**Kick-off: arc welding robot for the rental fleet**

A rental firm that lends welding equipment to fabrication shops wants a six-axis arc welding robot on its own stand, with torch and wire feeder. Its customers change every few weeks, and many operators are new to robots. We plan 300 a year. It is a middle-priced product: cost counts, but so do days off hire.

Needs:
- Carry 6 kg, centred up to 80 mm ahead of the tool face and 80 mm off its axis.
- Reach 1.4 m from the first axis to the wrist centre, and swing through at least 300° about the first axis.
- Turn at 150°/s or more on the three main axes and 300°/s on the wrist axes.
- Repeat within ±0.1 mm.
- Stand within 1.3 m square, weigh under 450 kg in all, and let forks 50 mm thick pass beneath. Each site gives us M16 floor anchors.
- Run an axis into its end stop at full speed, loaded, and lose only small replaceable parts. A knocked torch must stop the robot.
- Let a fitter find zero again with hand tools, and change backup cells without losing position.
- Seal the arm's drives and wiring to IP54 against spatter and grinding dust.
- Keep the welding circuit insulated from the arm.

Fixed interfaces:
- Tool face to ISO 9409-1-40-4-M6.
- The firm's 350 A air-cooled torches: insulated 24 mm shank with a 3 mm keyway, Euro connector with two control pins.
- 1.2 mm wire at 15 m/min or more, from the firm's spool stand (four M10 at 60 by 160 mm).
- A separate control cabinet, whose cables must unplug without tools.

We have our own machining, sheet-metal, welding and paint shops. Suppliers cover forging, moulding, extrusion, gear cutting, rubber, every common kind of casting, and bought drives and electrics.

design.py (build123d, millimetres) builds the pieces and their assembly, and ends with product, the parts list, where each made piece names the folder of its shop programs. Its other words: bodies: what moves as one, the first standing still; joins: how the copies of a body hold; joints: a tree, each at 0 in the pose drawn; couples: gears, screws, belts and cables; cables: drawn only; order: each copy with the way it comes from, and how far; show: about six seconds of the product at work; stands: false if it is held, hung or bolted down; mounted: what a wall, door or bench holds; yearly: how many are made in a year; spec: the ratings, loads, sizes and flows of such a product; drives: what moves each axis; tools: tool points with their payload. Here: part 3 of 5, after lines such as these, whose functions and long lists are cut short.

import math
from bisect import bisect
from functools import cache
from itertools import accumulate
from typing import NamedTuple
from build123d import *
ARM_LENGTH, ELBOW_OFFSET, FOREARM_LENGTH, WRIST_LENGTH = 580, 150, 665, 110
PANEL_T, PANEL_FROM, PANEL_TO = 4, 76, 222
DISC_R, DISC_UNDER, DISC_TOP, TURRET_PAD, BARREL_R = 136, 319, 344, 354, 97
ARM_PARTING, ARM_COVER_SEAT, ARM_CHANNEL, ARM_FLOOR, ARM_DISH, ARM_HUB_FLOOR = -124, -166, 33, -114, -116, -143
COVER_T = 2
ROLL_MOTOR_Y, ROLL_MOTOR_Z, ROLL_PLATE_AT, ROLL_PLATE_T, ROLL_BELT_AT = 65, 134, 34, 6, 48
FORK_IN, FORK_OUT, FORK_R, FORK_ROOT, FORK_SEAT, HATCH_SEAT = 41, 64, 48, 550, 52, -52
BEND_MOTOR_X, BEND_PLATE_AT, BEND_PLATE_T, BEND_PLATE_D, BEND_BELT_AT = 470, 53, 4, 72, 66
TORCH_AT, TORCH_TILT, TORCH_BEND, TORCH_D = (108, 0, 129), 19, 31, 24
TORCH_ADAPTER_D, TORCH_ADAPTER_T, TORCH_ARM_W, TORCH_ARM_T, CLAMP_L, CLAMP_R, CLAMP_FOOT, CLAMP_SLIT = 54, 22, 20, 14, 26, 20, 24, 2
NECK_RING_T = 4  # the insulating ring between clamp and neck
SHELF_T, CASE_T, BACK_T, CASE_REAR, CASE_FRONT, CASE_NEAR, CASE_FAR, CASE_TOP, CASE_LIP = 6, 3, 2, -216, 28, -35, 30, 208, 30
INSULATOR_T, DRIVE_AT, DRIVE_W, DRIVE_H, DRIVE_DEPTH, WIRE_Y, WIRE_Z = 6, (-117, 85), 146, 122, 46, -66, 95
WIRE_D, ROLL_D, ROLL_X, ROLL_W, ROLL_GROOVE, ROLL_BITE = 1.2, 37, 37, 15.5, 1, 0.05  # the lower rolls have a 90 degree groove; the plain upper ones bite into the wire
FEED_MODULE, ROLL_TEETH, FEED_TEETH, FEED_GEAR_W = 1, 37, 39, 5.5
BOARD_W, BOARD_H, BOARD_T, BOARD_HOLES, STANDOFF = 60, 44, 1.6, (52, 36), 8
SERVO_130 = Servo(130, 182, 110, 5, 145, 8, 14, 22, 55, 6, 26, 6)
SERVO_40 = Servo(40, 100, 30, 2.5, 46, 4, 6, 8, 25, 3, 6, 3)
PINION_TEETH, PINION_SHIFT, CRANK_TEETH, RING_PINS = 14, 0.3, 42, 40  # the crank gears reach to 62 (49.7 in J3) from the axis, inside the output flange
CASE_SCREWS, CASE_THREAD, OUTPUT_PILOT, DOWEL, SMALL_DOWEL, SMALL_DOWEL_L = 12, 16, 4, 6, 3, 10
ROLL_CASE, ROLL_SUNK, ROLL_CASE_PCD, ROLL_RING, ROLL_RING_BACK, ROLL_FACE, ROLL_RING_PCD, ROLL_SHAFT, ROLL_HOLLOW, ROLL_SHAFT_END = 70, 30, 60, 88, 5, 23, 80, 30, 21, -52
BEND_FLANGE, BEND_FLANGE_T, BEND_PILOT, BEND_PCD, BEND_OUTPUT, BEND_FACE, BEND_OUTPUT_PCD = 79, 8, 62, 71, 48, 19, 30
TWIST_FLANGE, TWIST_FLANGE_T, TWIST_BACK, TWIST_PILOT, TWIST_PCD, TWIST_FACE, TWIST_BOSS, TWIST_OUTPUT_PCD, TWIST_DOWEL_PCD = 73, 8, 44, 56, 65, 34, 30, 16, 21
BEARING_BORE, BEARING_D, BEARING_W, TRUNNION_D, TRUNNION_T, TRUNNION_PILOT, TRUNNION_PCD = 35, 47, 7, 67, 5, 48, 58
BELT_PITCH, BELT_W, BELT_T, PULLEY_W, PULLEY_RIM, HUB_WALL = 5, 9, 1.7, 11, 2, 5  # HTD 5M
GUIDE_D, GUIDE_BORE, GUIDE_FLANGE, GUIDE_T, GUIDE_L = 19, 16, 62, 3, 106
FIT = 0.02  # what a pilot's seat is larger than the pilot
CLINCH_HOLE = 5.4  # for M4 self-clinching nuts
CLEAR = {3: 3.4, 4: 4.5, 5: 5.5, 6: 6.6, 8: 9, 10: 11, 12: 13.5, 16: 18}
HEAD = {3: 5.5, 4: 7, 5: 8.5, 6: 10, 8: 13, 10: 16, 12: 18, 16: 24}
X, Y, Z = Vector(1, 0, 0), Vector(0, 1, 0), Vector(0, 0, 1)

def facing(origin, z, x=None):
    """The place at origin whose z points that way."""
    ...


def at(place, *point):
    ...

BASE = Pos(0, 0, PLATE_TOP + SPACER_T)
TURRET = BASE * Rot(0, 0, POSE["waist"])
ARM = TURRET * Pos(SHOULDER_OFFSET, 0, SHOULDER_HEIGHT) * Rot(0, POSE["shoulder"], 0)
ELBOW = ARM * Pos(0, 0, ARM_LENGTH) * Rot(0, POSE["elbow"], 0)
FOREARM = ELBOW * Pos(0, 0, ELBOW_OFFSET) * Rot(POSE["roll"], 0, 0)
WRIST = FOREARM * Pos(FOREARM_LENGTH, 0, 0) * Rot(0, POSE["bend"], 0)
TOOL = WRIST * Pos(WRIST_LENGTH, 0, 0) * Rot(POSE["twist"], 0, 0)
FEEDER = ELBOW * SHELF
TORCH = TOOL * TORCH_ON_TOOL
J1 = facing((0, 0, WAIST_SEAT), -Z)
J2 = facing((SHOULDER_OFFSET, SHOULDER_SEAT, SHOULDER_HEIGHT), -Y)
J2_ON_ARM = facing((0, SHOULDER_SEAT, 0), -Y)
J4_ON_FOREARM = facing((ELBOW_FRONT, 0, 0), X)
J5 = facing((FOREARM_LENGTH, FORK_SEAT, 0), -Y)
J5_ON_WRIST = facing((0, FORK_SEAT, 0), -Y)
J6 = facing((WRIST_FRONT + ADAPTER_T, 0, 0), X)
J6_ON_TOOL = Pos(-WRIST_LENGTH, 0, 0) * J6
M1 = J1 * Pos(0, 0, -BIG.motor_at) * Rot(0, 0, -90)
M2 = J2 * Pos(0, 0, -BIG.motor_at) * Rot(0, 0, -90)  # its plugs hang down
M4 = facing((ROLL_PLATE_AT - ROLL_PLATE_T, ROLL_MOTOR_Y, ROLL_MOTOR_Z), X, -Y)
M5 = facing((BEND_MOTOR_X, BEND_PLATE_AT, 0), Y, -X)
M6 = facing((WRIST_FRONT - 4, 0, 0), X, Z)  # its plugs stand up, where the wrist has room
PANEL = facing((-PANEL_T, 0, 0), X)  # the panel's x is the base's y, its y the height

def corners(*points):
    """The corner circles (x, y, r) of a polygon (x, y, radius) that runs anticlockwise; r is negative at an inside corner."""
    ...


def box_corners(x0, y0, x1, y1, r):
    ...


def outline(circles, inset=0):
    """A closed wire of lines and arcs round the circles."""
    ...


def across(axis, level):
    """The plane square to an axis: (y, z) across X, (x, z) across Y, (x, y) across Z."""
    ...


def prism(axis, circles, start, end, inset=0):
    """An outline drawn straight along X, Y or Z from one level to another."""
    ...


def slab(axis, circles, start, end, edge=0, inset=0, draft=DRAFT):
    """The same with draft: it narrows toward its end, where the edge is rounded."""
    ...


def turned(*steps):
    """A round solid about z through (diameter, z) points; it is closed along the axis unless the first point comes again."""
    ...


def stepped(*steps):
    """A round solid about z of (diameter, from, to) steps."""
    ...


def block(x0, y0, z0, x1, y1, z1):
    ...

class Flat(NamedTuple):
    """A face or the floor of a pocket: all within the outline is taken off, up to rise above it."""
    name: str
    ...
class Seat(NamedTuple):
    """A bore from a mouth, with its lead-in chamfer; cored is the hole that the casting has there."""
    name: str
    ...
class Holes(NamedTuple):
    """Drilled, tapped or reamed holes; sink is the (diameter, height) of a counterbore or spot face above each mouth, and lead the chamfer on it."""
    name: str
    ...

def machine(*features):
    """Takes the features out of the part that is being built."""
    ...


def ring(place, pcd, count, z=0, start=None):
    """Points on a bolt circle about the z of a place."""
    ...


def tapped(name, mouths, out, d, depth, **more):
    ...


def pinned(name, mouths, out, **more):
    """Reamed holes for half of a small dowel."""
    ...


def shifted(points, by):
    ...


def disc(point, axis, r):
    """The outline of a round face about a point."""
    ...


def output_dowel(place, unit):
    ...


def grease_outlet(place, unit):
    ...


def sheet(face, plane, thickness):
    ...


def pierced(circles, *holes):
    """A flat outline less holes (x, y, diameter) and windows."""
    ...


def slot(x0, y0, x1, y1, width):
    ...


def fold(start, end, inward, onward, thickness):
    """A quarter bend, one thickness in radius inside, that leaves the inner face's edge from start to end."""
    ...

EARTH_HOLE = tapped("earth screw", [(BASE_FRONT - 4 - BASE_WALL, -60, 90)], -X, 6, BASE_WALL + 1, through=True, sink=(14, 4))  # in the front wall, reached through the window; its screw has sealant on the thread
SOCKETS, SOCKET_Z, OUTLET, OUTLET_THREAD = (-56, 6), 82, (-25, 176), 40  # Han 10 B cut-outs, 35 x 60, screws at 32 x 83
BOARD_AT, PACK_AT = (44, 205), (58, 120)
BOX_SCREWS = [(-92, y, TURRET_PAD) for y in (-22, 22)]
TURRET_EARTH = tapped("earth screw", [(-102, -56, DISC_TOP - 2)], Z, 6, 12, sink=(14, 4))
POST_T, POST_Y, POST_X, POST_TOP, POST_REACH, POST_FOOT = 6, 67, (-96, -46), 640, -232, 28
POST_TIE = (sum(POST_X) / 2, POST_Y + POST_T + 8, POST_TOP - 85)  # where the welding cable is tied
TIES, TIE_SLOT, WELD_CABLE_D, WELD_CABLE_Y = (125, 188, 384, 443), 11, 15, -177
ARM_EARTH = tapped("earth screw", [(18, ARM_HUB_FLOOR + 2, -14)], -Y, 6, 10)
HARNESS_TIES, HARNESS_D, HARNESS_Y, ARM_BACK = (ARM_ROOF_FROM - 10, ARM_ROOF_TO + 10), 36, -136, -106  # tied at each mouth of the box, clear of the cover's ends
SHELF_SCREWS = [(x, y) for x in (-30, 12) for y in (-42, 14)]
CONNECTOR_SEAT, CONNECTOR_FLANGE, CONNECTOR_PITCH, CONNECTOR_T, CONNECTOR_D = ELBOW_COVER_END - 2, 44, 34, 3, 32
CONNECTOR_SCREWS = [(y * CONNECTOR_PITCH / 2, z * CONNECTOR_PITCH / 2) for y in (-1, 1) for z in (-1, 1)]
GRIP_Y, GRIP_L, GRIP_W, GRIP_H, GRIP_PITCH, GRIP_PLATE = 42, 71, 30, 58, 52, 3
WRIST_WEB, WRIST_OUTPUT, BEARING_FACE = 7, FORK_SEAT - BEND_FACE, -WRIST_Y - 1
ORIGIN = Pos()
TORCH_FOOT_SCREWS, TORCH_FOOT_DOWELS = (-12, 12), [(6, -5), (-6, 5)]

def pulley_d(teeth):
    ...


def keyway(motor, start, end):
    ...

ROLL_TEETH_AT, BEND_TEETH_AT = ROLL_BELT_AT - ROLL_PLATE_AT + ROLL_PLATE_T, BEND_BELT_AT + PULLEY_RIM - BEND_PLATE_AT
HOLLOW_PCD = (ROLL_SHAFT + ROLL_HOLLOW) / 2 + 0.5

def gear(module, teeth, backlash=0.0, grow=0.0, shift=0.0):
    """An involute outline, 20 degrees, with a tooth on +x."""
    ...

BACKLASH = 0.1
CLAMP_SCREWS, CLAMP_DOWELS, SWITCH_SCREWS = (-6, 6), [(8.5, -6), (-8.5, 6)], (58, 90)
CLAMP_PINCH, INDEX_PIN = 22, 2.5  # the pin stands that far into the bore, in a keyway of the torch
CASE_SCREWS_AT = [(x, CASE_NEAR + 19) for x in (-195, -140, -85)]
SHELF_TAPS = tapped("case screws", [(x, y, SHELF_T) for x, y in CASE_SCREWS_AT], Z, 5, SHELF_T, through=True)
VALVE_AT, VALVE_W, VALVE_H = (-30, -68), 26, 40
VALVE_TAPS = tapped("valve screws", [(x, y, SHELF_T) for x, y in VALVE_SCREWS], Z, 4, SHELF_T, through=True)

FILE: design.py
INSULATOR_SCREWS = [(x, z) for x in (CASE_REAR + 16, CASE_FRONT - 14) for z in (32, 148)]
DRIVE_SCREWS = [(DRIVE_AT[0] + x, DRIVE_AT[1] + z) for x in (-58, 58) for z in (-48, 48)]
FEED_MOTOR_AT, FEED_MOTOR_D, FEED_PILOT = (DRIVE_AT[0], 96), 96, 26
FEED_MOTOR_SCREWS = [(FEED_MOTOR_AT[0] + x, FEED_MOTOR_AT[1] + z) for x, z in ((-26, 0), (0, 26), (26, 0))]
FEED_ROLL_Z = WIRE_Z - WIRE_D / math.sqrt(2) + ROLL_GROOVE - ROLL_D / 2
FEED_SHAFT_Z = FEED_ROLL_Z - math.sqrt((FEED_MODULE * (ROLL_TEETH + FEED_TEETH) / 2) ** 2 - ROLL_X ** 2)
HOLDER_TO, HOLDER_T, HOLDER_DEPTH, HOLDER_LOW, HOLDER_TOP = -10, 30, 47, 47, 120  # the block that carries the Euro socket and hides its barrel
HOLDER_SCREWS = [(HOLDER_TO - HOLDER_T / 2, WIRE_Z + dz) for dz in (-18, 18)]
BACK_SCREWS = [(CASE_FAR - 13, z) for z in (40, 165)]
REAR_LEAD, TOP_LEADS, CASE_GROMMET = (-8, 150), [(-68, 8), (-20, 8)], 18
WELD_LEAD, GAS_INLET = (0, -73), 14  # the ways through the shelf
SIGNAL_LEAD, GAS_LEAD = (-5, WIRE_Z), (-34, WIRE_Y)  # from the Euro socket's control pins into the case, and from the valve to its barrel
LUG_AT, LUG_PALM, LUG_BARREL = (WELD_LEAD[0], WIRE_Y, 60), 3, 26  # on a tongue under the socket
JUNCTION, CONTROL_SOCKET, CONTROL_D = (CASE_REAR + CASE_T, -28, 55, -169, 6, 105), (-190, 80), 22  # the box in which the control lead ends
JUNCTION_SCREWS = [(-11, CONTROL_SOCKET[1] + dz) for dz in (-15, 15)]
WELD_GLAND_TAP = tapped("gland of the welding cable", [(*WELD_LEAD, SHELF_T)], Z, 25, SHELF_T, through=True)
DRIVER_HOLE = 12  # over each screw in the case's foot


def shelf_blank():
    return pierced(box_corners(CASE_REAR - 2, -92, 80, CASE_FAR + 2, 10), *[(x, y, CLEAR[6]) for x, y in SHELF_SCREWS], (*VALVE_AT, GAS_INLET))


def make_feeder_shelf():
    with BuildPart() as shelf:
        extrude(shelf_blank(), SHELF_T)
        machine(SHELF_TAPS, VALVE_TAPS, WELD_GLAND_TAP)
    return shelf.part


CASE_WALL = (CASE_REAR + 2 * CASE_T, SHELF_T + 2 * CASE_T, CASE_FRONT - 2 * CASE_T, CASE_TOP - 2 * CASE_T)  # the flat of the near wall
CASE_GAP = 3  # between the end of a flange and the next bend
CASE_WINDOWS = [(*FEED_MOTOR_AT, FEED_MOTOR_D + 10), (*SIGNAL_LEAD, 20), *[(x, z, 14) for x, z in DRIVE_SCREWS]]  # they keep the case clear of all that the insulator carries or bushes

def make_feeder_case():
    x0, z0, x1, z1 = CASE_WALL
    inner, root, g = CASE_NEAR + CASE_T, CASE_NEAR + 2 * CASE_T, CASE_GAP
    side = lambda *more: pierced(box_corners(root, z0 + g, CASE_FAR, z1 - g, 0), *[(y, z, CLEAR[4]) for y, z in BACK_SCREWS], *more)
    with BuildPart() as case:
        add(sheet(pierced(box_corners(x0, z0, x1, z1, 0), *CASE_WINDOWS, *[(x, z, CLINCH_HOLE) for x, z in INSULATOR_SCREWS + HOLDER_SCREWS]), across(Y, inner), CASE_T))
        add([fold((x, inner, z0 + g), (x, inner, z1 - g), Y, onward, CASE_T) for x, onward in ((x0, -X), (x1, X))])
        add([fold((x0 + g, inner, z), (x1 - g, inner, z), Y, onward, CASE_T) for z, onward in ((z0, -Z), (z1, Z))])
        add([sheet(side((*REAR_LEAD, CASE_GROMMET), *[(y, z, CLEAR[4]) for y, z in JUNCTION_SCREWS]), across(X, CASE_REAR), CASE_T), sheet(side(), across(X, CASE_FRONT - CASE_T), CASE_T)])
        add(sheet(pierced(box_corners(x0 + g, root, x1 - g, CASE_FAR, 0), *[(x, y, CASE_GROMMET) for x, y in TOP_LEADS], *[(x, y, DRIVER_HOLE) for x, y in CASE_SCREWS_AT]), across(Z, CASE_TOP - CASE_T), CASE_T))
        add(sheet(pierced(box_corners(x0 + g, root, x1 - g, CASE_NEAR + CASE_LIP, 0), *[(x, y, CLEAR[5]) for x, y in CASE_SCREWS_AT]), across(Z, SHELF_T), CASE_T))
    return case.part


BACK_WALL, BACK_LIP = (CASE_REAR + CASE_T + 2 * BACK_T, SHELF_T + 3, CASE_FRONT - CASE_T - 2 * BACK_T, CASE_TOP - CASE_T - 1), 22
BACK_VENTS = [slot(x, 60, x, 130, 5) for x in range(-157, -70, 16)]


def make_feeder_back():
    x0, z0, x1, z1 = BACK_WALL
    inner = CASE_FAR - BACK_T
    lip = pierced(box_corners(CASE_FAR - BACK_LIP, z0, inner - BACK_T, z1, 0), *[(y, z, CLINCH_HOLE) for y, z in BACK_SCREWS])
    with BuildPart() as back:
        add(sheet(pierced(box_corners(x0, z0, x1, z1, 0), (*CONTROL_SOCKET, CONTROL_D + 1), *BACK_VENTS), across(Y, CASE_FAR), BACK_T))
        add([fold((x, inner, z0), (x, inner, z1), -Y, onward, BACK_T) for x, onward in ((x0, -X), (x1, X))])
        add([sheet(lip, across(X, x), BACK_T) for x in (x0 - 2 * BACK_T, x1 + BACK_T)])
    return back.part


INSULATOR_EDGE = box_corners(CASE_REAR + 6, 18, CASE_FRONT - 6, 160, 3)
# The laminate lies between the earthed feed motor and the wire drive; each has its own screws, and both are centred in one bore.
INSULATOR_BORE = Seat("seat of motor and drive", Vector(DRIVE_AT[0], FEED_SHAFT_Z, INSULATOR_T), Z, FEED_PILOT + 0.1, INSULATOR_T + 0.3, 0, 0.5)
INSULATOR_HOLES = [Holes("holes", [(x, z, INSULATOR_T) for x, z in places], Z, CLEAR[d], INSULATOR_T) for places, d in (([*INSULATOR_SCREWS, *HOLDER_SCREWS, SIGNAL_LEAD], 4), (DRIVE_SCREWS + FEED_MOTOR_SCREWS, 5))]


def make_insulator():
    with BuildPart() as plate:
        extrude(Face(outline(INSULATOR_EDGE)), INSULATOR_T)
        machine(INSULATOR_BORE, *INSULATOR_HOLES)
    return plate.part


DRIVE_BACK = CASE_NEAR - INSULATOR_T
EURO_BARREL, EURO_COLLAR, EURO_PCD, EURO_SUNK, EURO_END = 20, 36, 28, 6, 2
HOLDER_EDGE = box_corners(DRIVE_BACK - HOLDER_DEPTH, HOLDER_LOW, DRIVE_BACK, HOLDER_TOP, 2)
EURO_SCREWS = [(HOLDER_TO, WIRE_Y + dy, WIRE_Z) for dy in (-EURO_PCD / 2, EURO_PCD / 2)]  # they keep the socket from turning
HOLDER_BORE = Seat("socket seat", Vector(HOLDER_TO, WIRE_Y, WIRE_Z), X, EURO_BARREL + 0.1, HOLDER_T, 0, 0.5)
EURO_HOLES = Holes("socket screws", shifted(EURO_SCREWS, (EURO_SUNK - HOLDER_T) * X), -X, CLEAR[4], HOLDER_T - EURO_SUNK)
EURO_POCKET = Flat("pocket for the screw heads", -X, EURO_HOLES.mouths[0].X, [(y, z, 4.5) for _, y, z in EURO_SCREWS], EURO_SUNK)
HOLDER_HOLES = Holes("screws", [(x, DRIVE_BACK, z) for x, z in HOLDER_SCREWS], Y, CLEAR[4], HOLDER_DEPTH)
HOSE_WAY = Holes("way for the gas hose", [(*GAS_LEAD, HOLDER_LOW)], -Z, 7, WIRE_Z - HOLDER_LOW - EURO_BARREL / 2 + 1)
SHROUD_WALL, SHROUD_FACE, SHROUD_END = 2, EURO_END - 0.4, 13  # the terminal cover: it ends behind the plug's nut, and reaches on under it
SHROUD_TAPS = tapped("cover screws", [(HOLDER_TO, DRIVE_BACK - HOLDER_DEPTH + 4.5, HOLDER_TOP - 4.5), (HOLDER_TO, DRIVE_BACK - 6, HOLDER_LOW + 4.5)], X, 3, 10)


def make_socket_holder():  # it takes the pull of the torch cable to the case
    with BuildPart() as holder:
        add(prism(X, HOLDER_EDGE, HOLDER_TO - HOLDER_T, HOLDER_TO))
        machine(HOLDER_BORE, EURO_POCKET, EURO_HOLES, HOLDER_HOLES, HOSE_WAY, SHROUD_TAPS)
    return holder.part


def make_terminal_cover():
    """With the holder it shuts in the socket's collar and tongue, the lug's palm and its screw."""
    near, far, (_, boss_y, boss_z) = DRIVE_BACK - HOLDER_DEPTH, DRIVE_BACK - 0.5, SHROUD_TAPS.mouths[1]
    low, step = LUG_AT[2] - 15 - SHROUD_WALL, LUG_AT[2] + 10 + SHROUD_WALL
    cup = box_corners(near, low, far, step, 4)
    with BuildPart() as cover:
        add([prism(X, box_corners(near, low, far, HOLDER_TOP, 4), HOLDER_TO, SHROUD_FACE), slab(X, cup, HOLDER_TO, SHROUD_END, 1.5, draft=0)])
        add([prism(X, cup, HOLDER_TO, SHROUD_END - SHROUD_WALL, SHROUD_WALL), prism(X, [(WIRE_Y, WIRE_Z, EURO_COLLAR / 2 + 0.3)], HOLDER_TO, SHROUD_FACE),
             block(HOLDER_TO, WIRE_Y - 1, LUG_AT[2], SHROUD_FACE - SHROUD_WALL, WIRE_Y + 13, WIRE_Z)], mode=Mode.SUBTRACT)
        add(prism(X, box_corners(boss_y - 5, low + 1, far - 1, boss_z + 5, 3), HOLDER_TO, SHROUD_END - 1))
        add([prism(Z, slot(HOLDER_TO, WELD_LEAD[1], *WELD_LEAD, WELD_CABLE_D), low, low + SHROUD_WALL), prism(Y, slot(HOLDER_TO, WIRE_Z, *SIGNAL_LEAD, 5), WIRE_Y, far)], mode=Mode.SUBTRACT)
        machine(Holes("screws", [(SHROUD_FACE, y, z) for _, y, z in SHROUD_TAPS.mouths], X, CLEAR[3], SHROUD_FACE - HOLDER_TO, sink=(6.5, SHROUD_END)))
    return cover.part


# ================================================================ bought parts, modelled simply
def joined(*solids, less=()):
    with BuildPart() as part:
        add(list(solids))
        if less:
            add(list(less), mode=Mode.SUBTRACT)
    return part.part


def tube(outside, bore, start, end):
    return turned((bore, start), (outside, start), (outside, end), (bore, end), (bore, start))


def hexagon(flats, start, end):
    points = [at(Rot(0, 0, 60 * k), flats / math.sqrt(3), 0, start) for k in range(6)]
    return Solid.extrude(Face(Wire.make_polygon(points)), Z * (end - start))


def holes_of(*features):
    return [solid for feature in features for solid in feature.solids()]


@cache
def make_screw(standard, d, length):
    tip = min(0.12 * d, 0.6)
    shank = [(d - 2 * tip, -length), (d, tip - length), (d, 0)]
    if standard == "ISO4017":
        return joined(turned(*shank), hexagon(1.5 * d, 0, 0.625 * d))
    if standard == "ISO7380":
        return joined(turned(*shank, (1.9 * d, 0), (1.9 * d, 0.08 * d), (1.55 * d, 0.33 * d), (0.8 * d, 0.55 * d)), less=[hexagon(0.6 * d, 0.2 * d, d)])
    return joined(turned(*shank, (HEAD[d], 0), (HEAD[d], 0.9 * d), (HEAD[d] - 0.2 * d, d)), less=[hexagon(0.8 * d, 0.45 * d, d)])


def make_washer(bore, outside, thickness):
    return joined(tube(outside, bore, 0, thickness))


def make_clinch_nut():
    return joined(turned((4, -0.9), (CLINCH_HOLE, -0.9), (CLINCH_HOLE, 0), (7.9, 0), (7.9, 2), (4, 2), (4, -0.9)))


def make_dowel(d, length):  # m6, in holes that are reamed H7
    return joined(turned((0.8 * d, 0), (d, 0.1 * d), (d, length - 0.1 * d), (0.8 * d, length)))


def servo_lengths(motor):
    """Where the windings end and the brake ends, behind the flange."""
    return -round(0.58 * motor.length), -round(0.82 * motor.length)


def servo_section(motor, start, end, less=0):
    half, cut = motor.square / 2 - less, motor.square / 2 - motor.pcd / math.sqrt(8) + HEAD[motor.screw] / 2 + 1 - less
    notch = [(half, half - cut, 0.6), (half - cut, half - cut, HEAD[motor.screw] / 2), (half - cut, half, 0.6)]
    return prism(Z, corners(*[(*tuple(at(Rot(0, 0, 90 * k), x, y, 0))[:2], r) for k in range(4) for x, y, r in notch]), start, end)


def servo_plug(motor, which):
    """The middle of the top of the power plug (0) or the encoder plug (1)."""
    windings, brake = servo_lengths(motor)
    return motor.square / 2 + motor.plug_h, 0, (windings + 0.16 * motor.square + 2, (brake - motor.length) / 2)[which]


def plug_half(motor, which):
    return (0.13, 0.1)[which] * motor.square + 1


def plug_body(motor, which):
    (x, _, z), half = servo_plug(motor, which), plug_half(motor, which)
    return prism(X, [(0, z, half)] if motor is SERVO_130 else box_corners(-half, z - half, half, z + half, 1), 0.38 * motor.square, x)


def make_stator(motor):
    half, windings = motor.square / 2, servo_lengths(motor)[0]
    flange = prism(Z, box_corners(-half, -half, half, half, 0.17 * motor.square if motor.square > 40 else 3.8), -motor.flange_t, 0)
    screws = Holes("", ring(ORIGIN, motor.pcd, 4), Z, CLEAR[motor.screw], motor.flange_t)
    room = stepped((motor.shaft + 4.1, windings, windings + 6), (0.5 * motor.square + 1, windings + 6, -motor.flange_t - 2), (motor.shaft + 4.1, -motor.flange_t - 2, motor.pilot_h))
    return joined(flange, stepped((motor.pilot, 0, motor.pilot_h - 0.5)), servo_section(motor, windings, -motor.flange_t), plug_body(motor, 0), less=[room, *screws.solids()])


def shaft_flat(d, start, end):
    return block(d / 2 - 0.5, -d, start, d, d, end)


def shaft_key(motor, start, end):
    return Pos(-0.3, 0, 0) * keyway(motor, start, end)


def make_rotor(motor):
    windings, brake = servo_lengths(motor)
    shaft = stepped((motor.shaft - 2, brake - 6, windings), (motor.shaft + 4, windings, windings + 7), (0.5 * motor.square, windings + 7, -motor.flange_t - 3),
                    (motor.shaft + 4, -motor.flange_t - 3, motor.pilot_h), (motor.shaft, motor.pilot_h, motor.shaft_l))
    return joined(shaft, shaft_key(motor, motor.pilot_h + 4, motor.shaft_l - 3), less=shaft_tap(motor).solids())


def shaft_tap(motor):
    return tapped("", [(0, 0, motor.shaft_l)], Z, motor.tap, 2.4 * motor.tap)


def make_brake(motor):
    windings, brake = servo_lengths(motor)
    return joined(servo_section(motor, brake, windings, 0.4), less=[stepped((motor.shaft - 1.9, brake, windings - 1), (motor.shaft + 5, windings - 1, windings))])


def make_encoder(motor):
    brake, half = servo_lengths(motor)[1], 0.42 * motor.square
    cap = slab(Z, box_corners(-half, -half, half, half, 0.32 * motor.square), brake, -motor.length, 0.04 * motor.square)
    return joined(cap, plug_body(motor, 1), less=[stepped((motor.shaft, brake - 7, brake))])


O_RING_AT, O_RING_CORD, O_RING_GROOVE = -8, 3, 2.5


def make_cycloid_case(unit):
    front, race = unit.face - 6, unit.output + 0.1
    case = turned((race, -unit.pilot_l), (unit.pilot - 2, -unit.pilot_l), (unit.pilot, 1 - unit.pilot_l), (unit.pilot, 0), (unit.flange, 0), (unit.flange, unit.flange_t), (unit.pilot - 2, unit.flange_t), (unit.pilot - 2, front),
                  (race, front), (race, 16), (race + 8, 16), (race + 8, -4), (race, -4), (race, -unit.pilot_l))
    groove = tube(unit.pilot + 1, unit.pilot - 2 * O_RING_GROOVE, O_RING_AT - 2, O_RING_AT + 2)
    return joined(case, less=[groove, *Holes("", ring(ORIGIN, unit.pcd, CASE_SCREWS, unit.flange_t), Z, CLEAR[unit.screw], unit.flange_t).solids()])


def cycloid_taps(unit):
    return tapped("", ring(ORIGIN, unit.output_pcd, unit.output_count, unit.face), Z, unit.output_screw, 2 * unit.output_screw + 2)


def outlet_tap(unit):
    return tapped("", grease_outlet(ORIGIN, unit), Z, unit.outlet[0], unit.face - unit.pinion[3] - 1, through=True)


def make_cycloid_output(unit):
    track, (_, _, teeth_from, front) = unit.seal[0], unit.pinion
    carrier = turned((unit.output, 2 - unit.pilot_l), (unit.output, -3.9), (unit.output + 7, -3.9), (unit.output + 7, 15.9), (unit.output, 15.9), (unit.output, unit.face - 0.5), (unit.output - 1, unit.face))
    room = stepped((track + 4, -unit.pilot_l, teeth_from - 2.1), (track + 13.1, teeth_from - 2.1, front + 1.1), (HEAD[unit.motor.tap] + 4, front + 1.1, front + unit.motor.tap + 2))
    return joined(carrier, less=[room, *holes_of(cycloid_taps(unit), outlet_tap(unit), Holes("", output_dowel(ORIGIN, unit), Z, DOWEL, 8, "ream", False))])


def make_cycloid_input(unit):
    _, _, teeth_from, front = unit.pinion
    teeth = Solid.extrude(Pos(0, 0, teeth_from - 2) * gear(unit.module, PINION_TEETH, -0.3, 0.4, PINION_SHIFT), Z * (front - teeth_from + 3))
    return joined(stepped((unit.seal[0] + 13, teeth_from - 2, front + 1)), less=[teeth])


def make_o_ring(unit):
    return joined(Solid.make_torus(unit.pilot / 2 - O_RING_GROOVE + O_RING_CORD / 2, O_RING_CORD / 2))


def make_lip_seal(unit):
    shaft, bore, width = unit.seal
    rim = bore + 0.2  # its rubber case is that much tight in the seat
    return joined(turned((shaft + 2, 0), (rim, 0), (rim, width), (bore - 4, width), (bore - 4, 2), (shaft + 6, 2), (shaft + 4, width - 1), (shaft + 1, width - 1), (shaft - 0.2, width - 3), (shaft + 2, 0)))


ROLL_CASE_TAPS = tapped("", ring(ORIGIN, ROLL_CASE_PCD, 8, -ROLL_SUNK), -Z, 4, 12)
ROLL_RING_HOLES = Holes("", ring(ORIGIN, ROLL_RING_PCD, 8, ROLL_RING_BACK), -Z, CLEAR[4], ROLL_FACE - ROLL_RING_BACK)
ROLL_SHAFT_TAPS = tapped("", ring(ORIGIN, HOLLOW_PCD, 4, ROLL_SHAFT_END), -Z, 3, 10)
BEND_OUTPUT_TAPS = tapped("", ring(ORIGIN, BEND_OUTPUT_PCD, 6, BEND_FACE), Z, 4, 10)
TWIST_OUTPUT_TAPS = tapped("", ring(ORIGIN, TWIST_OUTPUT_PCD, 6, TWIST_FACE + 2), Z, 4, 9)
WRIST_DOWELS = [pinned("", ring(ORIGIN, pcd, 1, face, 0), Z) for pcd, face in ((ROLL_RING_PCD, ROLL_FACE), (BEND_OUTPUT_PCD, BEND_FACE), (TWIST_DOWEL_PCD, TWIST_FACE + 2))]
BEND_SHOULDER = FORK_SEAT - BEND_BELT_AT - PULLEY_RIM
BEND_SHAFT_END = BEND_SHOULDER - PULLEY_W - PULLEY_RIM + 1  # short of the pulley's face, so that the washer bears on the pulley
BEND_SHAFT_TAP = shaft_tap(SERVO_40)._replace(mouths=[(0, 0, BEND_SHAFT_END)], out=-Z)
GENERATOR_D, GENERATOR_FACE, GENERATOR_HUB = 34, 15, at(J6.inverse() * M6, 0, 0, SERVO_40.pilot_h).Z  # the J6 wave generator's hub reaches back to the motor shaft's shoulder


def make_roll_case():
    case = stepped((ROLL_CASE, -ROLL_SUNK, ROLL_RING_BACK - 0.1), (60, ROLL_RING_BACK - 0.1, 8), (66, 8, 14))
    return joined(case, less=[stepped((ROLL_SHAFT + 0.1, -ROLL_SUNK, -10.1), (48.1, -10.1, 14)), *ROLL_CASE_TAPS.solids()])


def make_roll_output():
    room = stepped((60.1, ROLL_RING_BACK, 7.9), (66.1, 7.9, 14.1), (ROLL_SHAFT + 0.1, 14.1, 18), (ROLL_HOLLOW, 18, ROLL_FACE - GUIDE_T), (GUIDE_FLANGE, ROLL_FACE - GUIDE_T, ROLL_FACE))
    return joined(stepped((ROLL_RING, ROLL_RING_BACK, ROLL_FACE)), less=[room, *holes_of(ROLL_RING_HOLES, WRIST_DOWELS[0])])


def make_roll_input():
    return joined(stepped((ROLL_SHAFT, ROLL_SHAFT_END, -10), (48, -10, 13.9), (ROLL_SHAFT, 13.9, 17.5)), less=[stepped((ROLL_HOLLOW, ROLL_SHAFT_END, 18)), *ROLL_SHAFT_TAPS.solids()])


def make_bend_case():
    case = stepped((50, -BEND_FLANGE_T - 2, -BEND_FLANGE_T), (BEND_FLANGE, -BEND_FLANGE_T, 0), (BEND_PILOT, 0, FORK_SEAT - FORK_IN))
    room = stepped((SERVO_40.shaft + 4.1, -12, -5.1), (36.1, -5.1, -0.1), (54.1, -0.1, 7.1), (BEND_OUTPUT + 0.1, 7.1, 12))
    return joined(case, less=[room, *Holes("", ring(ORIGIN, BEND_PCD, 6), Z, CLEAR[4], BEND_FLANGE_T).solids()])


def make_bend_output():
    return joined(stepped((54, 0, 7), (BEND_OUTPUT, 7, BEND_FACE)), less=[stepped((36.1, 0, 4.1)), *holes_of(BEND_OUTPUT_TAPS, WRIST_DOWELS[1])])


def make_bend_input():
    shaft = stepped((SERVO_40.shaft, BEND_SHAFT_END, BEND_SHOULDER), (SERVO_40.shaft + 4, BEND_SHOULDER, -5), (36, -5, 4))
    return joined(shaft, shaft_key(SERVO_40, BEND_SHAFT_END + 1, BEND_SHOULDER - 1), less=BEND_SHAFT_TAP.solids())


def make_twist_case():
    case = stepped((TWIST_BACK, -2, 0), (TWIST_FLANGE, 0, TWIST_FLANGE_T), (TWIST_PILOT, TWIST_FLANGE_T, TWIST_FACE - 3))
    room = stepped((GENERATOR_D + 0.1, -2, 7.9), (50.1, 7.9, 24.1), (44.1, 24.1, TWIST_FACE))
    return joined(case, less=[room, *Holes("", ring(ORIGIN, TWIST_PCD, 8), -Z, CLEAR[3], TWIST_FLANGE_T).solids()])


def make_twist_output():
    room = stepped((GENERATOR_D + 0.1, 8, GENERATOR_FACE + 1), (15, GENERATOR_FACE + 1, GENERATOR_FACE + 5))
    return joined(stepped((50, 8, 24), (44, 24, TWIST_FACE - 1), (TWIST_BOSS, TWIST_FACE - 1, TWIST_FACE + 2)), less=[room, *holes_of(TWIST_OUTPUT_TAPS, WRIST_DOWELS[2])])


def make_twist_input():
    bore = turned((SERVO_40.shaft + 1, GENERATOR_HUB), (SERVO_40.shaft, GENERATOR_HUB + 0.5), (SERVO_40.shaft, GENERATOR_FACE))
    return joined(stepped((16, GENERATOR_HUB, 1), (GENERATOR_D, 1, GENERATOR_FACE)), less=[bore, keyway(SERVO_40, GENERATOR_HUB, GENERATOR_FACE)])


def make_bearing_ring(outer):  # 6807
    split = BEARING_BORE + 3.8
    return joined(tube(BEARING_D, split + 0.1, 0, BEARING_W) if outer else tube(split, BEARING_BORE, 0, BEARING_W))


def make_belt(distance, teeth):
    wheels = [(x, 0, pulley_d(n) / 2) for x, n in zip((0, distance), teeth)]
    return joined(prism(Z, wheels, 0, BELT_W, -BELT_T), less=[prism(Z, wheels, 0, BELT_W)])


def make_buffer(size):
    return joined(turned((size.stud - 2, -size.stud_l), (size.stud, 1 - size.stud_l), (size.stud, 0), (size.d, 0), (size.d, size.h - 2), (size.d - 4, size.h)))


GLAND_MOUTH = 26


def make_gland(thread, stub, bore):
    return joined(stepped((thread, -stub, 0), (thread + 3, 6, GLAND_MOUTH)), hexagon(thread + 4, 0, 6), less=[stepped((bore, -stub, GLAND_MOUTH))])


PLUG_IN, PLUG_OUT, PLUG_MOUTH = 19, 24, 13  # both plugs are angled: from the seat to the middle of each one's mouth, and from the axis to that


def angled_plug(level, d):
    return prism(X, [(0, level, d / 2)], -PLUG_MOUTH, 0)


def make_bulkhead():
    half = CONNECTOR_FLANGE / 2
    return joined(stepped((22, -PLUG_IN - 9, -10), (CONNECTOR_D, -10, 0)), angled_plug(-PLUG_IN, 17), prism(Z, box_corners(-half, -half, half, half, 5), 0, CONNECTOR_T),
                  less=Holes("", [(x, y, CONNECTOR_T) for x, y in CONNECTOR_SCREWS], Z, CLEAR[4], CONNECTOR_T).solids())


def make_elbow_plug():
    return joined(turned((36, CONNECTOR_T), (36, 13), (22, 13), (22, PLUG_OUT + 8), (16, PLUG_OUT + 11)), angled_plug(PLUG_OUT, 19))


def make_harness_clamp():
    half, top = GRIP_W / 2, GRIP_H + GRIP_PLATE
    bore = facing((0, 0, GRIP_H / 2), X) * turned((HARNESS_D + 5, -half), (HARNESS_D, 4 - half), (HARNESS_D, half - 4), (HARNESS_D + 5, half))
    return joined(prism(Z, box_corners(-half, -GRIP_L / 2, half, GRIP_L / 2, 4), 0, top), less=[bore, *Holes("", [(0, side * GRIP_PITCH / 2, top) for side in (-1, 1)], Z, CLEAR[6], top).solids()])


def make_blanking_plug():
    return joined(turned((DRIVER_HOLE - 1, -2), (DRIVER_HOLE + 1, -1), (DRIVER_HOLE + 1, 0), (DRIVER_HOLE, 0), (DRIVER_HOLE, CASE_T), (DRIVER_HOLE + 4, CASE_T), (DRIVER_HOLE + 4, CASE_T + 1), (DRIVER_HOLE - 2, CASE_T + 3)))


def make_grommet(hole, wall):
    """It is pushed in from above, barb first."""
    bore, barb, lip = hole - 5.5, hole + 2, hole + 4
    return joined(turned((bore, -2), (barb - 2, -2), (barb, -1), (barb, 0), (hole, 0), (hole, wall), (lip, wall), (lip, wall + 1), (lip - 2, wall + 2), (bore, wall + 2), (bore, -2)))


def make_tie(*loop):
    return joined(prism(Z, list(loop), -2.4, 2.4, -1.2), less=[prism(Z, list(loop), -2.4, 2.4)])


def make_cable_tie():
    return make_tie((0, WELD_CABLE_Y, WELD_CABLE_D / 2 + 0.3), *[(side * (TIE_SLOT - 1.5), ARM_COVER_SEAT - y, 0.1) for side, y in ((1, COVER_T), (1, 0), (-1, 0), (-1, COVER_T))])


def make_harness_tie():
    return make_tie((0, HARNESS_Y, HARNESS_D / 2 + 0.3), *[(side * HARNESS_D / 2, ARM_BACK, 0.1) for side in (1, -1)])


def make_post_tie():
    near, far = POST_Y, POST_Y + POST_T
    return make_tie((*POST_TIE[:2], WELD_CABLE_D / 2 + 0.3), (POST_X[0], far, 0.05), (POST_X[0], near, 0.05), (POST_X[1], near, 0.05), (POST_X[1], far, 0.05))


def make_slot_tie():
    return make_tie(*[(x, y, 0.05) for x, y in ((POST_Y, POST_TOP - 11), (POST_Y + POST_T, POST_TOP - 11), (POST_Y + POST_T, POST_TOP), (POST_Y, POST_TOP))])


TWIST_TIE, TWIST_LEADS_Y = -22, -SERVO_40.square / 2 - 2.5  # where the J6 leads are tied to their motor


def make_motor_tie():
    half, corner = SERVO_40.square / 2 - 0.4, 12
    round_motor = [(half, corner), (corner, half), (-corner, half), (-half, corner), (-half, -corner), (-corner, -half), (corner, -half), (half, -corner)]
    leads = [(x, -TWIST_LEADS_Y, 2.8) for x in (2.7, -2.7)]
    return make_tie(*[(x, y, 0.05) for x, y in round_motor[:2]], *leads, *[(x, y, 0.05) for x, y in round_motor[2:]])


def make_round_tie(d):
    return joined(tube(d + 2.4, d, -2.4, 2.4), block(d / 2 + 0.6, -3, -3.5, d / 2 + 5.5, 3, 3.5))


def make_lead_clamp():
    return joined(turned((13, -12), (GUIDE_BORE + 0.1, -12), (GUIDE_BORE + 0.1, -2), (GUIDE_BORE + 4, 0), (GUIDE_BORE + 8, 0), (GUIDE_BORE + 8, 4), (13, 4), (13, -12)))


def make_gland_nut():
    return joined(hexagon(OUTLET_THREAD + 6, 0, 6), less=[stepped((OUTLET_THREAD, 0, 6))])


SOCKET_H, HOOD_H, HOOD_END = 72, 84, 196


def locking_lever():
    """A stirrup that swings on the socket's flanks and hooks over the hood's pins."""
    cheek = corners((8, SOCKET_H - 26, 6), (26, SOCKET_H - 26, 6), (44, SOCKET_H - 4, 4), (44, SOCKET_H + 16, 3), (14, SOCKET_H + 16, 6))
    pivots = prism(X, [(17, SOCKET_H - 17, 3.5)], -25.5, 25.5)
    return [*[prism(X, cheek, side * 22, side * 24) for side in (-1, 1)], prism(X, slot(41, SOCKET_H + 2, 41, SOCKET_H + 12, 4), -23, 23), pivots]


def make_socket():
    screws = Holes("", [(x, y, 4) for x in (-16, 16) for y in (-41.5, 41.5)], Z, CLEAR[4], 4)
    levers = [Rot(0, 0, turn) * solid for turn in (0, 180) for solid in locking_lever()]
    return joined(prism(Z, box_corners(-21.5, -46.5, 21.5, 46.5, 4), 0, 4), prism(Z, box_corners(-21.5, -36.6, 21.5, 36.6, 5), 4, SOCKET_H), prism(Z, box_corners(-17, -29, 17, 29, 3), -14, 0), block(-17, -29, SOCKET_H, 17, 29, SOCKET_H + 15), *levers, less=screws.solids())


def make_hood():
    shell = slab(Z, box_corners(-21.5, -36.5, 21.5, 36.5, 6), SOCKET_H, top := SOCKET_H + HOOD_H, 8)
    return joined(shell, stepped((30, top - 1, top + 18), (35, top + 18, HOOD_END - 4), (28, HOOD_END - 4, HOOD_END)), hexagon(33, top + 2, top + 10), less=[block(-17, -29, SOCKET_H, 17, 29, SOCKET_H + 15)])


def make_battery_pack():
    cells = [prism(Y, [(x, 11, 7.3)], -25, 25) for x in (-8, 8)]
    return joined(prism(Z, box_corners(-17, -41, 17, 41, 3), 0, 2), block(-17, -29, 2, 17, 29, 12), *cells, less=Holes("", [(0, y, 2) for y in (-36, 36)], Z, CLEAR[3], 2).solids())


STANDOFF_TAP = tapped("", [(0, 0, STANDOFF)], Z, 3, STANDOFF, through=True)


def make_standoff():
    return joined(hexagon(5.5, 0, STANDOFF), less=STANDOFF_TAP.solids())


BOX = (-152, -42, TURRET_PAD + 18, -100, 42, 482)


def make_plug_box():
    x0, y0, z0, x1, y1, z1 = BOX
    case = prism(X, box_corners(y0, z0, y1, z1, 6), x0, x1)
    bracket = [block(x1 - 6, -30, TURRET_PAD, x1, 30, z0 + 5), block(x1 - 6, -30, TURRET_PAD, -84, 30, TURRET_PAD + 4), prism(X, box_corners(y0 - 1, z0 - 1, y1 + 1, z1 + 1, 7), x0 - 4, x0 + 6)]
    return joined(case, *bracket, less=Holes("", BOX_SCREWS, -Z, CLEAR[6], 4).solids())


DRIVE_T, ARM_PIVOT, PIVOT_Z, PRESSURE_X, PRESSURE_Z, SPRING_L = 7, 6.5, 137, 65, 130, 17
DRIVE_FACE = DRIVE_BACK - DRIVE_T
ROLL_BACK = DRIVE_FACE - 7.5  # the pressure arms lie behind the rolls' gears
AXLE_END = ROLL_BACK - ROLL_W - 0.5  # so that a knob seats on the axle, and the roll runs free
DRIVE_TAPS = tapped("", [(x, DRIVE_BACK, z) for x, z in DRIVE_SCREWS], Y, 5, DRIVE_T, through=True)
DRIVE_EDGE = box_corners(DRIVE_AT[0] - DRIVE_W / 2, DRIVE_AT[1] - DRIVE_H / 2, DRIVE_AT[0] + DRIVE_W / 2, DRIVE_AT[1] + DRIVE_H / 2, 6)
FEED_ROLLS = [Vector(DRIVE_AT[0] + x, ROLL_BACK, FEED_ROLL_Z) for x in (-ROLL_X, ROLL_X)]
PRESSURE_ROLLS = [Vector(DRIVE_AT[0] + x, ROLL_BACK, WIRE_Z + WIRE_D / 2 - ROLL_BITE + ROLL_D / 2) for x in (-ROLL_X, ROLL_X)]
FEED_SHAFT = Vector(DRIVE_AT[0], ROLL_BACK, FEED_SHAFT_Z)
INLET_END, OUTLET_END = DRIVE_AT[0] - DRIVE_W / 2 - 14, DRIVE_AT[0] + DRIVE_W / 2 + 4
FEED_MOTOR_TAPS = tapped("", [(x, CASE_NEAR, z) for x, z in FEED_MOTOR_SCREWS], -Y, 5, 11)
LID_TAPS = tapped("", [(DRIVE_AT[0] + x, DRIVE_BACK - DRIVE_DEPTH + 2, DRIVE_AT[1] - 52) for x in (-63, 63)], -Y, 3, 8)
PIVOT_TAPS = tapped("", [(DRIVE_AT[0] + x, ROLL_BACK, PIVOT_Z) for x in (-ARM_PIVOT, ARM_PIVOT)], -Y, 3, 8)
KNOB_TAPS = tapped("", [(DRIVE_AT[0] + x, ROLL_BACK, WIRE_Z + 8) for x in (-PRESSURE_X, PRESSURE_X)], Z, 5, 12)
PRESSURE_STUD = PRESSURE_Z + SPRING_L - WIRE_Z
SPRING_SEATS = [(x, y, PRESSURE_Z) for x, y, _ in KNOB_TAPS.mouths]


def axle_taps(*rolls):
    return tapped("", [(roll.X, AXLE_END, roll.Z) for roll in rolls], -Y, 5, 10)


def axle(roll, start):
    return facing(roll, -Y) * stepped((14, ROLL_BACK - start, -0.2), (10, -0.2, ROLL_BACK - AXLE_END))


def make_wire_drive():
    x, face = DRIVE_AT[0], DRIVE_FACE
    guides = [prism(X, [(WIRE_Y, WIRE_Z, 5)], INLET_END, x - 58), block(x - 70, WIRE_Y - 8, WIRE_Z - 8, x - 58, face, WIRE_Z + 8), block(x + 58, WIRE_Y - 8, WIRE_Z - 8, x + 70, face, WIRE_Z + 8),
              prism(X, [(WIRE_Y, WIRE_Z, 7)], x + 58, OUTLET_END), block(x - 18, WIRE_Y - 5, WIRE_Z - 5, x + 18, face, WIRE_Z + 5)]
    diamond = Pos(x, 0, WIRE_Z) * slab(Y, corners((-18, 4, 3), (0, -7, 3), (18, 4, 3), (0, 15, 3)), WIRE_Y - 5, WIRE_Y - 13, 1.5)  # on the middle guide
    pivots = [prism(Y, [(px, pz, 3)], face, py) for px, py, pz in PIVOT_TAPS.mouths]
    posts = [prism(Y, [(px, pz, 4)], face, py) for px, py, pz in LID_TAPS.mouths]
    spigot = prism(Y, disc(FEED_SHAFT, Y, FEED_PILOT / 2), DRIVE_BACK, DRIVE_BACK + 2.5)
    ways = [prism(X, [(WIRE_Y, WIRE_Z, 1)], INLET_END, OUTLET_END), prism(X, [(WIRE_Y, WIRE_Z, 5.025)], OUTLET_END - 11, OUTLET_END), prism(Y, disc(FEED_SHAFT, Y, 8), CASE_NEAR, face)]
    pockets = [prism(Y, [(*screw, 5.5)], DRIVE_BACK, DRIVE_BACK - 3.5) for screw in FEED_MOTOR_SCREWS]  # blind, over the heads of the motor's screws
    return joined(prism(Y, DRIVE_EDGE, DRIVE_BACK, face), spigot, *guides, diamond, *pivots, *posts, *[axle(roll, face) for roll in FEED_ROLLS],
                  less=[*ways, *pockets, *holes_of(DRIVE_TAPS, axle_taps(*FEED_ROLLS), LID_TAPS, PIVOT_TAPS, KNOB_TAPS)])


def make_pressure_arm(k):
    """It swings on a pin at the top, carries an upper roll, and is pressed down at its tip: 100 N of spring give 190 N on the wire."""
    (px, _, pz), roll, (x, y, z) = PIVOT_TAPS.mouths[k], PRESSURE_ROLLS[k], SPRING_SEATS[k]
    back, front = DRIVE_FACE - 0.2, ROLL_BACK + 0.5
    links = [prism(Y, [(*end, 5.5), (roll.X, roll.Z, 9)], back, front) for end in ((px, pz), (x - math.copysign(1, x - px), z - 6))]
    return joined(*links, block(x - 5, y - 6, z - 6, x + 5, back, z), axle(roll, front),
                  less=[prism(Y, [(px, pz, 3.025)], back, front), *holes_of(axle_taps(roll), Holes("", [(x, y, z)], Z, CLEAR[5], 14))])


def feed_gear(teeth):
    return Solid.extrude(gear(FEED_MODULE, teeth, BACKLASH), Z * FEED_GEAR_W)


def make_feed_roll(groove):
    wire = ROLL_BACK - WIRE_Y
    vee = [(ROLL_D, wire - groove), (ROLL_D - 2 * groove, wire), (ROLL_D, wire + groove)] if groove else []
    return joined(feed_gear(ROLL_TEETH), turned((ROLL_D - 4, FEED_GEAR_W), (ROLL_D - 4, FEED_GEAR_W + 1), (ROLL_D, FEED_GEAR_W + 1), *vee, (ROLL_D, ROLL_W)), less=[stepped((10.05, 0, ROLL_W))])


SLEEVE_IN, SLEEVE_OUT = 18, 26  # across the flats of the plastic that parts the drive gear's rim, which is live, from its hub


def make_feed_gear():
    return joined(feed_gear(FEED_TEETH), less=[hexagon(SLEEVE_OUT, 0, FEED_GEAR_W)])


def make_gear_sleeve():
    return joined(hexagon(SLEEVE_OUT, 0, FEED_GEAR_W), less=[hexagon(SLEEVE_IN, 0, FEED_GEAR_W)])

def make_gear_hub():  # its bore has the flat of the motor's shaft
    end = ROLL_BACK - AXLE_END
    return joined(hexagon(SLEEVE_IN, 0, FEED_GEAR_W), stepped((SLEEVE_IN - 1, FEED_GEAR_W, end)), less=[stepped((10, 0, end)).cut(shaft_flat(10, 0, end))])


def make_roll_knob():
    return joined(turned((5, -8), (5, 0), (16, 0), (16, 9), (13, 11)))


def make_pivot_knob():
    return joined(turned((3, -6), (3, 0), (7, 0), (7, 16), (11, 18), (11, 25), (9, 27)))


def make_pressure_knob():
    return joined(turned((5, -PRESSURE_STUD), (5, 0), (11, 0), (11, 8), (13, 10), (13, 38), (10, 40)))


def make_pressure_spring():
    return joined(tube(9, 6.2, 0, SPRING_L))


def make_drive_lid():
    front, face, top = DRIVE_BACK - DRIVE_DEPTH, DRIVE_FACE, DRIVE_AT[1] + DRIVE_H / 2
    sides = (DRIVE_AT[0] - DRIVE_W / 2, DRIVE_AT[0] + DRIVE_W / 2)
    notches = [*[block(x - 8, WIRE_Y - 8, WIRE_Z - 8, x + 8, face, WIRE_Z + 8) for x in sides], *[block(x - 6, y - 7, top - 8, x + 6, face, top) for x, y, _ in SPRING_SEATS]]
    grips = [prism(Z, slot(x, front + 4, x, front + 9, 7), z, z + 32) for x in sides for z in (WIRE_Z - 57, WIRE_Z - 24, WIRE_Z + 9)]
    return joined(slab(Y, DRIVE_EDGE, face, front, 3, draft=0), *grips, less=[prism(Y, DRIVE_EDGE, face, front + 2, 2), *notches, *Holes("", LID_TAPS.mouths, Y, CLEAR[3], 2).solids()])


FEED_SHAFT_IN = ROLL_BACK - CASE_NEAR
FEED_SHAFT_TAP = tapped("", [(0, 0, ROLL_W)], Z, 5, 10)


def make_feed_motor():
    room = facing(FEED_SHAFT, -Y) * stepped((24.1, FEED_SHAFT_IN - 20.1, FEED_SHAFT_IN - 9.9), (14.1, FEED_SHAFT_IN - 9.9, 0))
    pilot = prism(Y, disc(FEED_SHAFT, Y, FEED_PILOT / 2), CASE_NEAR, CASE_NEAR - 3)
    return joined(facing((FEED_MOTOR_AT[0], CASE_NEAR, FEED_MOTOR_AT[1]), Y) * stepped((FEED_MOTOR_D, 0, 52), (40, 52, 60)), pilot, less=[room, *FEED_MOTOR_TAPS.solids()])


def make_feed_shaft():
    return joined(stepped((24, FEED_SHAFT_IN - 20, FEED_SHAFT_IN - 10), (14, FEED_SHAFT_IN - 10, 0), (10, 0, ROLL_W)), less=[shaft_flat(10, 0, ROLL_W), *FEED_SHAFT_TAP.solids()])


JUNCTION_TAPS = tapped("", [(JUNCTION[0], y, z) for y, z in JUNCTION_SCREWS], -X, 4, 8)
CONTROL_FACE, CONTROL_MOUTH = CASE_FAR + 4, CASE_FAR + 40


def make_junction_box():  # its socket stands out through the feeder's back
    return joined(block(*JUNCTION), prism(Y, [(*CONTROL_SOCKET, CONTROL_D / 2)], JUNCTION[4], CONTROL_FACE), less=JUNCTION_TAPS.solids())


def make_control_plug():
    return joined(facing((CONTROL_SOCKET[0], 0, CONTROL_SOCKET[1]), Y) * turned((CONTROL_D + 4, CONTROL_FACE), (CONTROL_D + 4, CONTROL_FACE + 12), (CONTROL_D - 2, CONTROL_FACE + 12), (15, CONTROL_MOUTH)))


EURO_TAPS, TONGUE_TAP = tapped("", EURO_SCREWS, -X, 4, 8), tapped("", [LUG_AT], -Y, 8, 12, through=True)


def make_euro_socket():
    x, y, z = LUG_AT
    barrel = facing((0, WIRE_Y, WIRE_Z), X) * stepped((10, OUTLET_END - 10, OUTLET_END), (EURO_BARREL, OUTLET_END, HOLDER_TO), (EURO_COLLAR, HOLDER_TO, EURO_END))
    tongue = [block(x - 9, y, z, EURO_END - 3, y + 12, WIRE_Z - 12), block(x - 9, y, z - 9, x + 9, y + 12, z + 9)]
    return joined(barrel, *tongue, less=[prism(X, [(WIRE_Y, WIRE_Z, 1)], OUTLET_END - 10, EURO_END), *holes_of(EURO_TAPS, TONGUE_TAP)])


def make_weld_lug():
    x, y, z = LUG_AT
    return joined(block(x - 9, y - LUG_PALM, z - 14, x + 9, y, z + 9), Pos(*WELD_LEAD, 0) * stepped((14, z - LUG_BARREL, z - 10)), less=[prism(Y, [(x, z, 4.2)], y - LUG_PALM, y)])


def make_euro_plug():
    return joined(facing((0, WIRE_Y, WIRE_Z), X) * turned((44, EURO_END), (44, EURO_END + 28), (38, EURO_END + 32), (34, EURO_END + 70)))


VALVE_BARB = 13  # the inlet, which reaches down through the shelf and takes its hose from behind


def make_gas_valve():
    half = VALVE_W / 2
    return joined(stepped((GAS_INLET - 2, -VALVE_BARB - 6, 0)), block(-half, -19, 0, half, 19, 3), block(-half, -9, 3, half, 9, 16), prism(Z, slot(-4, 0, 4, 0, 18), 16, VALVE_H),
                  less=Holes("", [(0, y, 3) for y in (-14, 14)], Z, CLEAR[4], 3).solids())


HANDLE_END, NECK_STRAIGHT, NECK_R, NECK_D, NOZZLE_FROM, NOZZLE_L = -175, 88, 80, 17, 28, 80
CABLE_SUPPORT, SUPPORT_L = facing((HANDLE_END + 4, 0, 0), -Vector(1, 0.3, 0.5).normalized(), Vector(0.3, -1, 0)), 24  # it swivels on a ball at the handle's end
NECK_END = Pos(NECK_STRAIGHT, 0, -NECK_R) * Rot(0, TORCH_BEND, 0) * Pos(0, 0, NECK_R) * facing((0, 0, 0), X)


def make_torch_body():
    half = CLAMP_L / 2
    keyway = block(-SMALL_DOWEL, -(SMALL_DOWEL + FIT) / 2, -TORCH_D, half + 14, (SMALL_DOWEL + FIT) / 2, INDEX_PIN + 0.5 - TORCH_D / 2)
    support = [CABLE_SUPPORT * Solid.make_sphere(20), CABLE_SUPPORT * turned((37, 0), (35, SUPPORT_L))]
    return joined(facing((0, 0, 0), X) * turned((34, HANDLE_END), (42, HANDLE_END + 15), (42, -80), (30, -66), (30, -half), (TORCH_D, -half), (TORCH_D, half + 14)), *support, less=[keyway])


def make_neck_ring():  # with the torch's plastic body, it keeps the welding current off the robot
    return joined(facing((0, 0, 0), X) * tube(34, TORCH_D, CLAMP_L / 2, CLAMP_L / 2 + NECK_RING_T))


def make_torch_neck():
    half, bend = CLAMP_L / 2, Plane.YZ.offset(NECK_STRAIGHT) * Face(outline([(0, 0, NECK_D / 2)]))
    nut = facing((0, 0, 0), X) * turned((32, half + NECK_RING_T), (32, half + 26), (NECK_D + 5, half + 30), (NECK_D, half + 30), (NECK_D, NECK_STRAIGHT))
    return joined(nut, Solid.revolve(bend, TORCH_BEND, Axis((NECK_STRAIGHT, 0, -NECK_R), Y)), NECK_END * stepped((NECK_D, 0, NOZZLE_FROM + 25)), less=[facing((0, 0, 0), X) * stepped((TORCH_D, half, half + 14))])


def make_nozzle():
    start, end = NOZZLE_FROM, NOZZLE_FROM + NOZZLE_L
    return joined(NECK_END * turned((NECK_D, start), (20, start), (20, end - 18), (16, end), (13, end), (NECK_D, end - 18), (NECK_D, start)))


def make_contact_tip():
    start, end = NOZZLE_FROM + 25, NOZZLE_FROM + NOZZLE_L - 2
    return joined(NECK_END * turned((12, start), (12, end - 28), (8, end - 28), (8, end - 4), (4, end)), less=[NECK_END * stepped((1.4, start, end))])


SWITCH_GLAND = (TORCH_ADAPTER_T - 10, 0, SWITCH_SCREWS[1] + 12)  # the mouth of the lead's strain relief


def make_collision_switch():
    return joined(prism(X, box_corners(-9, SWITCH_SCREWS[0] - 7, 9, SWITCH_SCREWS[1] + 7, 3), TORCH_ADAPTER_T - 16, TORCH_ADAPTER_T), Pos(SWITCH_GLAND) * stepped((7, -6, 0)),
                  less=Holes("", [(TORCH_ADAPTER_T, 0, z) for z in SWITCH_SCREWS], X, CLEAR[3], 16).solids())


# ================================================================ where everything sits
CORNERS = [Rot(0, 0, 90 * k) for k in range(4)]
ON_PANEL = BASE * PANEL
OUTSIDE = Rot(0, 180, 0)
ROLL_DISTANCE = math.hypot(ROLL_MOTOR_Y, ROLL_MOTOR_Z - ELBOW_OFFSET)
ROLL_BELT = ELBOW * facing((ROLL_BELT_AT + (PULLEY_W - BELT_W) / 2, 0, ELBOW_OFFSET), X, Vector(0, ROLL_MOTOR_Y, ROLL_MOTOR_Z - ELBOW_OFFSET))
BEND_BELT = FOREARM * facing((BEND_MOTOR_X, BEND_BELT_AT + PULLEY_RIM + (PULLEY_W - BELT_W) / 2, 0), Y)
HOLLOW_PLACE = ELBOW * facing((ROLL_BELT_AT + PULLEY_W, 0, ELBOW_OFFSET), -X)
ROLL_PULLEY = ELBOW * M4 * Pos(0, 0, ROLL_TEETH_AT)
BEND_PULLEY, INPUT_PULLEY = FOREARM * M5 * Pos(0, 0, BEND_TEETH_AT), FOREARM * J5 * Pos(0, 0, BEND_SHOULDER - PULLEY_W)  # one rim to each side of the belt
BEND_PLATE = FOREARM * M5
TWIST_ADAPTER = WRIST * J6 * Rot(0, 0, 90)
TOOL_FACE = TOOL * facing((0, 0, 0), X)
BIG_DRIVES, BIG_OUTPUTS, BIG_MOTORS = [TURRET * J1, TURRET * J2], [BASE * J1, ARM * J2_ON_ARM], [TURRET * M1, TURRET * M2]
SMALL_MOTORS = [FOREARM * M5, WRIST * M6]
SOCKET_PLACES = [ON_PANEL * Pos(x, SOCKET_Z, 0) * OUTSIDE for x in SOCKETS]
BOARD = ON_PANEL * Pos(*BOARD_AT, PANEL_T + STANDOFF)
BEARING = WRIST * facing((0, BEARING_FACE, 0), Y)
LUG_T, SERRATED_T, PANEL_WASHER_T = 1.2, 0.7, 0.6
EARTH_POINTS = [frame * facing(hole.mouths[0], hole.out) for frame, hole in ((TURRET, TURRET_EARTH), (ARM, ARM_EARTH), (BASE, EARTH_HOLE))]
CLINCH_NUTS = [*[FEEDER * facing((x, CASE_NEAR + CASE_T, z), Y) for x, z in INSULATOR_SCREWS + HOLDER_SCREWS],
               *[FEEDER * facing((x, y, z), inward) for x, inward in ((CASE_REAR + CASE_T + BACK_T, X), (CASE_FRONT - CASE_T - BACK_T, -X)) for y, z in BACK_SCREWS]]
SMALL_DOWELS = [*[place * Pos(holes.mouths[0]) for place, holes in zip((FOREARM * J4_ON_FOREARM, WRIST * J5_ON_WRIST, TOOL * J6_ON_TOOL), WRIST_DOWELS)],
                *[TOOL_FACE * Pos(x, y, TORCH_ADAPTER_T) for x, y in TORCH_FOOT_DOWELS], *[TORCH * Pos(x, y, -CLAMP_FOOT) for x, y in CLAMP_DOWELS],
                TORCH * Pos(0, 0, INDEX_PIN - TORCH_D / 2 - SMALL_DOWEL_L / 2)]  # the middle of each
SLEEVE_TIES = [((-96, -229, 427), Vector(0.75, -0.65, 0)), ((124, -284, 396), Vector(0.85, 0.5, 0.2))]  # place and direction of the harness there, in the turret's frame


def in_mesh(driver, teeth, centre, own):
    """The place of a gear at centre, turned so that its teeth lie in the gaps of the driver's."""
    place = facing(centre, -Y)
    bearing = lambda of, point: math.degrees(math.atan2(*tuple(at(of.inverse(), point))[1::-1]))
    return place * Rot(0, 0, bearing(place, driver.position) - (0.5 - bearing(driver, centre) * teeth / 360) * 360 / own)


FEED_GEAR = facing(FEED_SHAFT, -Y)
LOWER_ROLLS = [in_mesh(FEED_GEAR, FEED_TEETH, centre, ROLL_TEETH) for centre in FEED_ROLLS]
UPPER_ROLLS = [in_mesh(roll, ROLL_TEETH, centre, ROLL_TEETH) for roll, centre in zip(LOWER_ROLLS, PRESSURE_ROLLS)]


def geared(motor, unit):
    """The reducer's frame, turned as the motor's key lies."""
    return motor * Pos(0, 0, unit.motor_at)


def seal_place(drive, unit):
    return drive * Pos(0, 0, -unit.pilot_l - 1 - unit.seal[2])


class Screws(NamedTuple):
    """A set of like screws: the frame that their heads' seats are given in, the way the heads point, and the body of each."""
    standard: str
    d: int
    length: int
    body: str
    frame: Location
    seats: list
    out: Vector

    def places(self):
        return [self.frame * facing(seat, self.out) for seat in self.seats]


def cap(d, length, body, frame, seats, out):
    return Screws("ISO4762", d, length, body, frame, seats, out)


def button(d, length, body, frame, seats, out):
    return Screws("ISO7380", d, length, body, frame, seats, out)


def motor_screws(motor, length, body, place, count=4):
    return cap(motor.screw, length, body, place, ring(ORIGIN, motor.pcd, count, -motor.flange_t, 45), -Z)


def case_screws(unit, length, body, place):
    return cap(unit.screw, length, body, place, ring(ORIGIN, unit.pcd, CASE_SCREWS, unit.flange_t), Z)
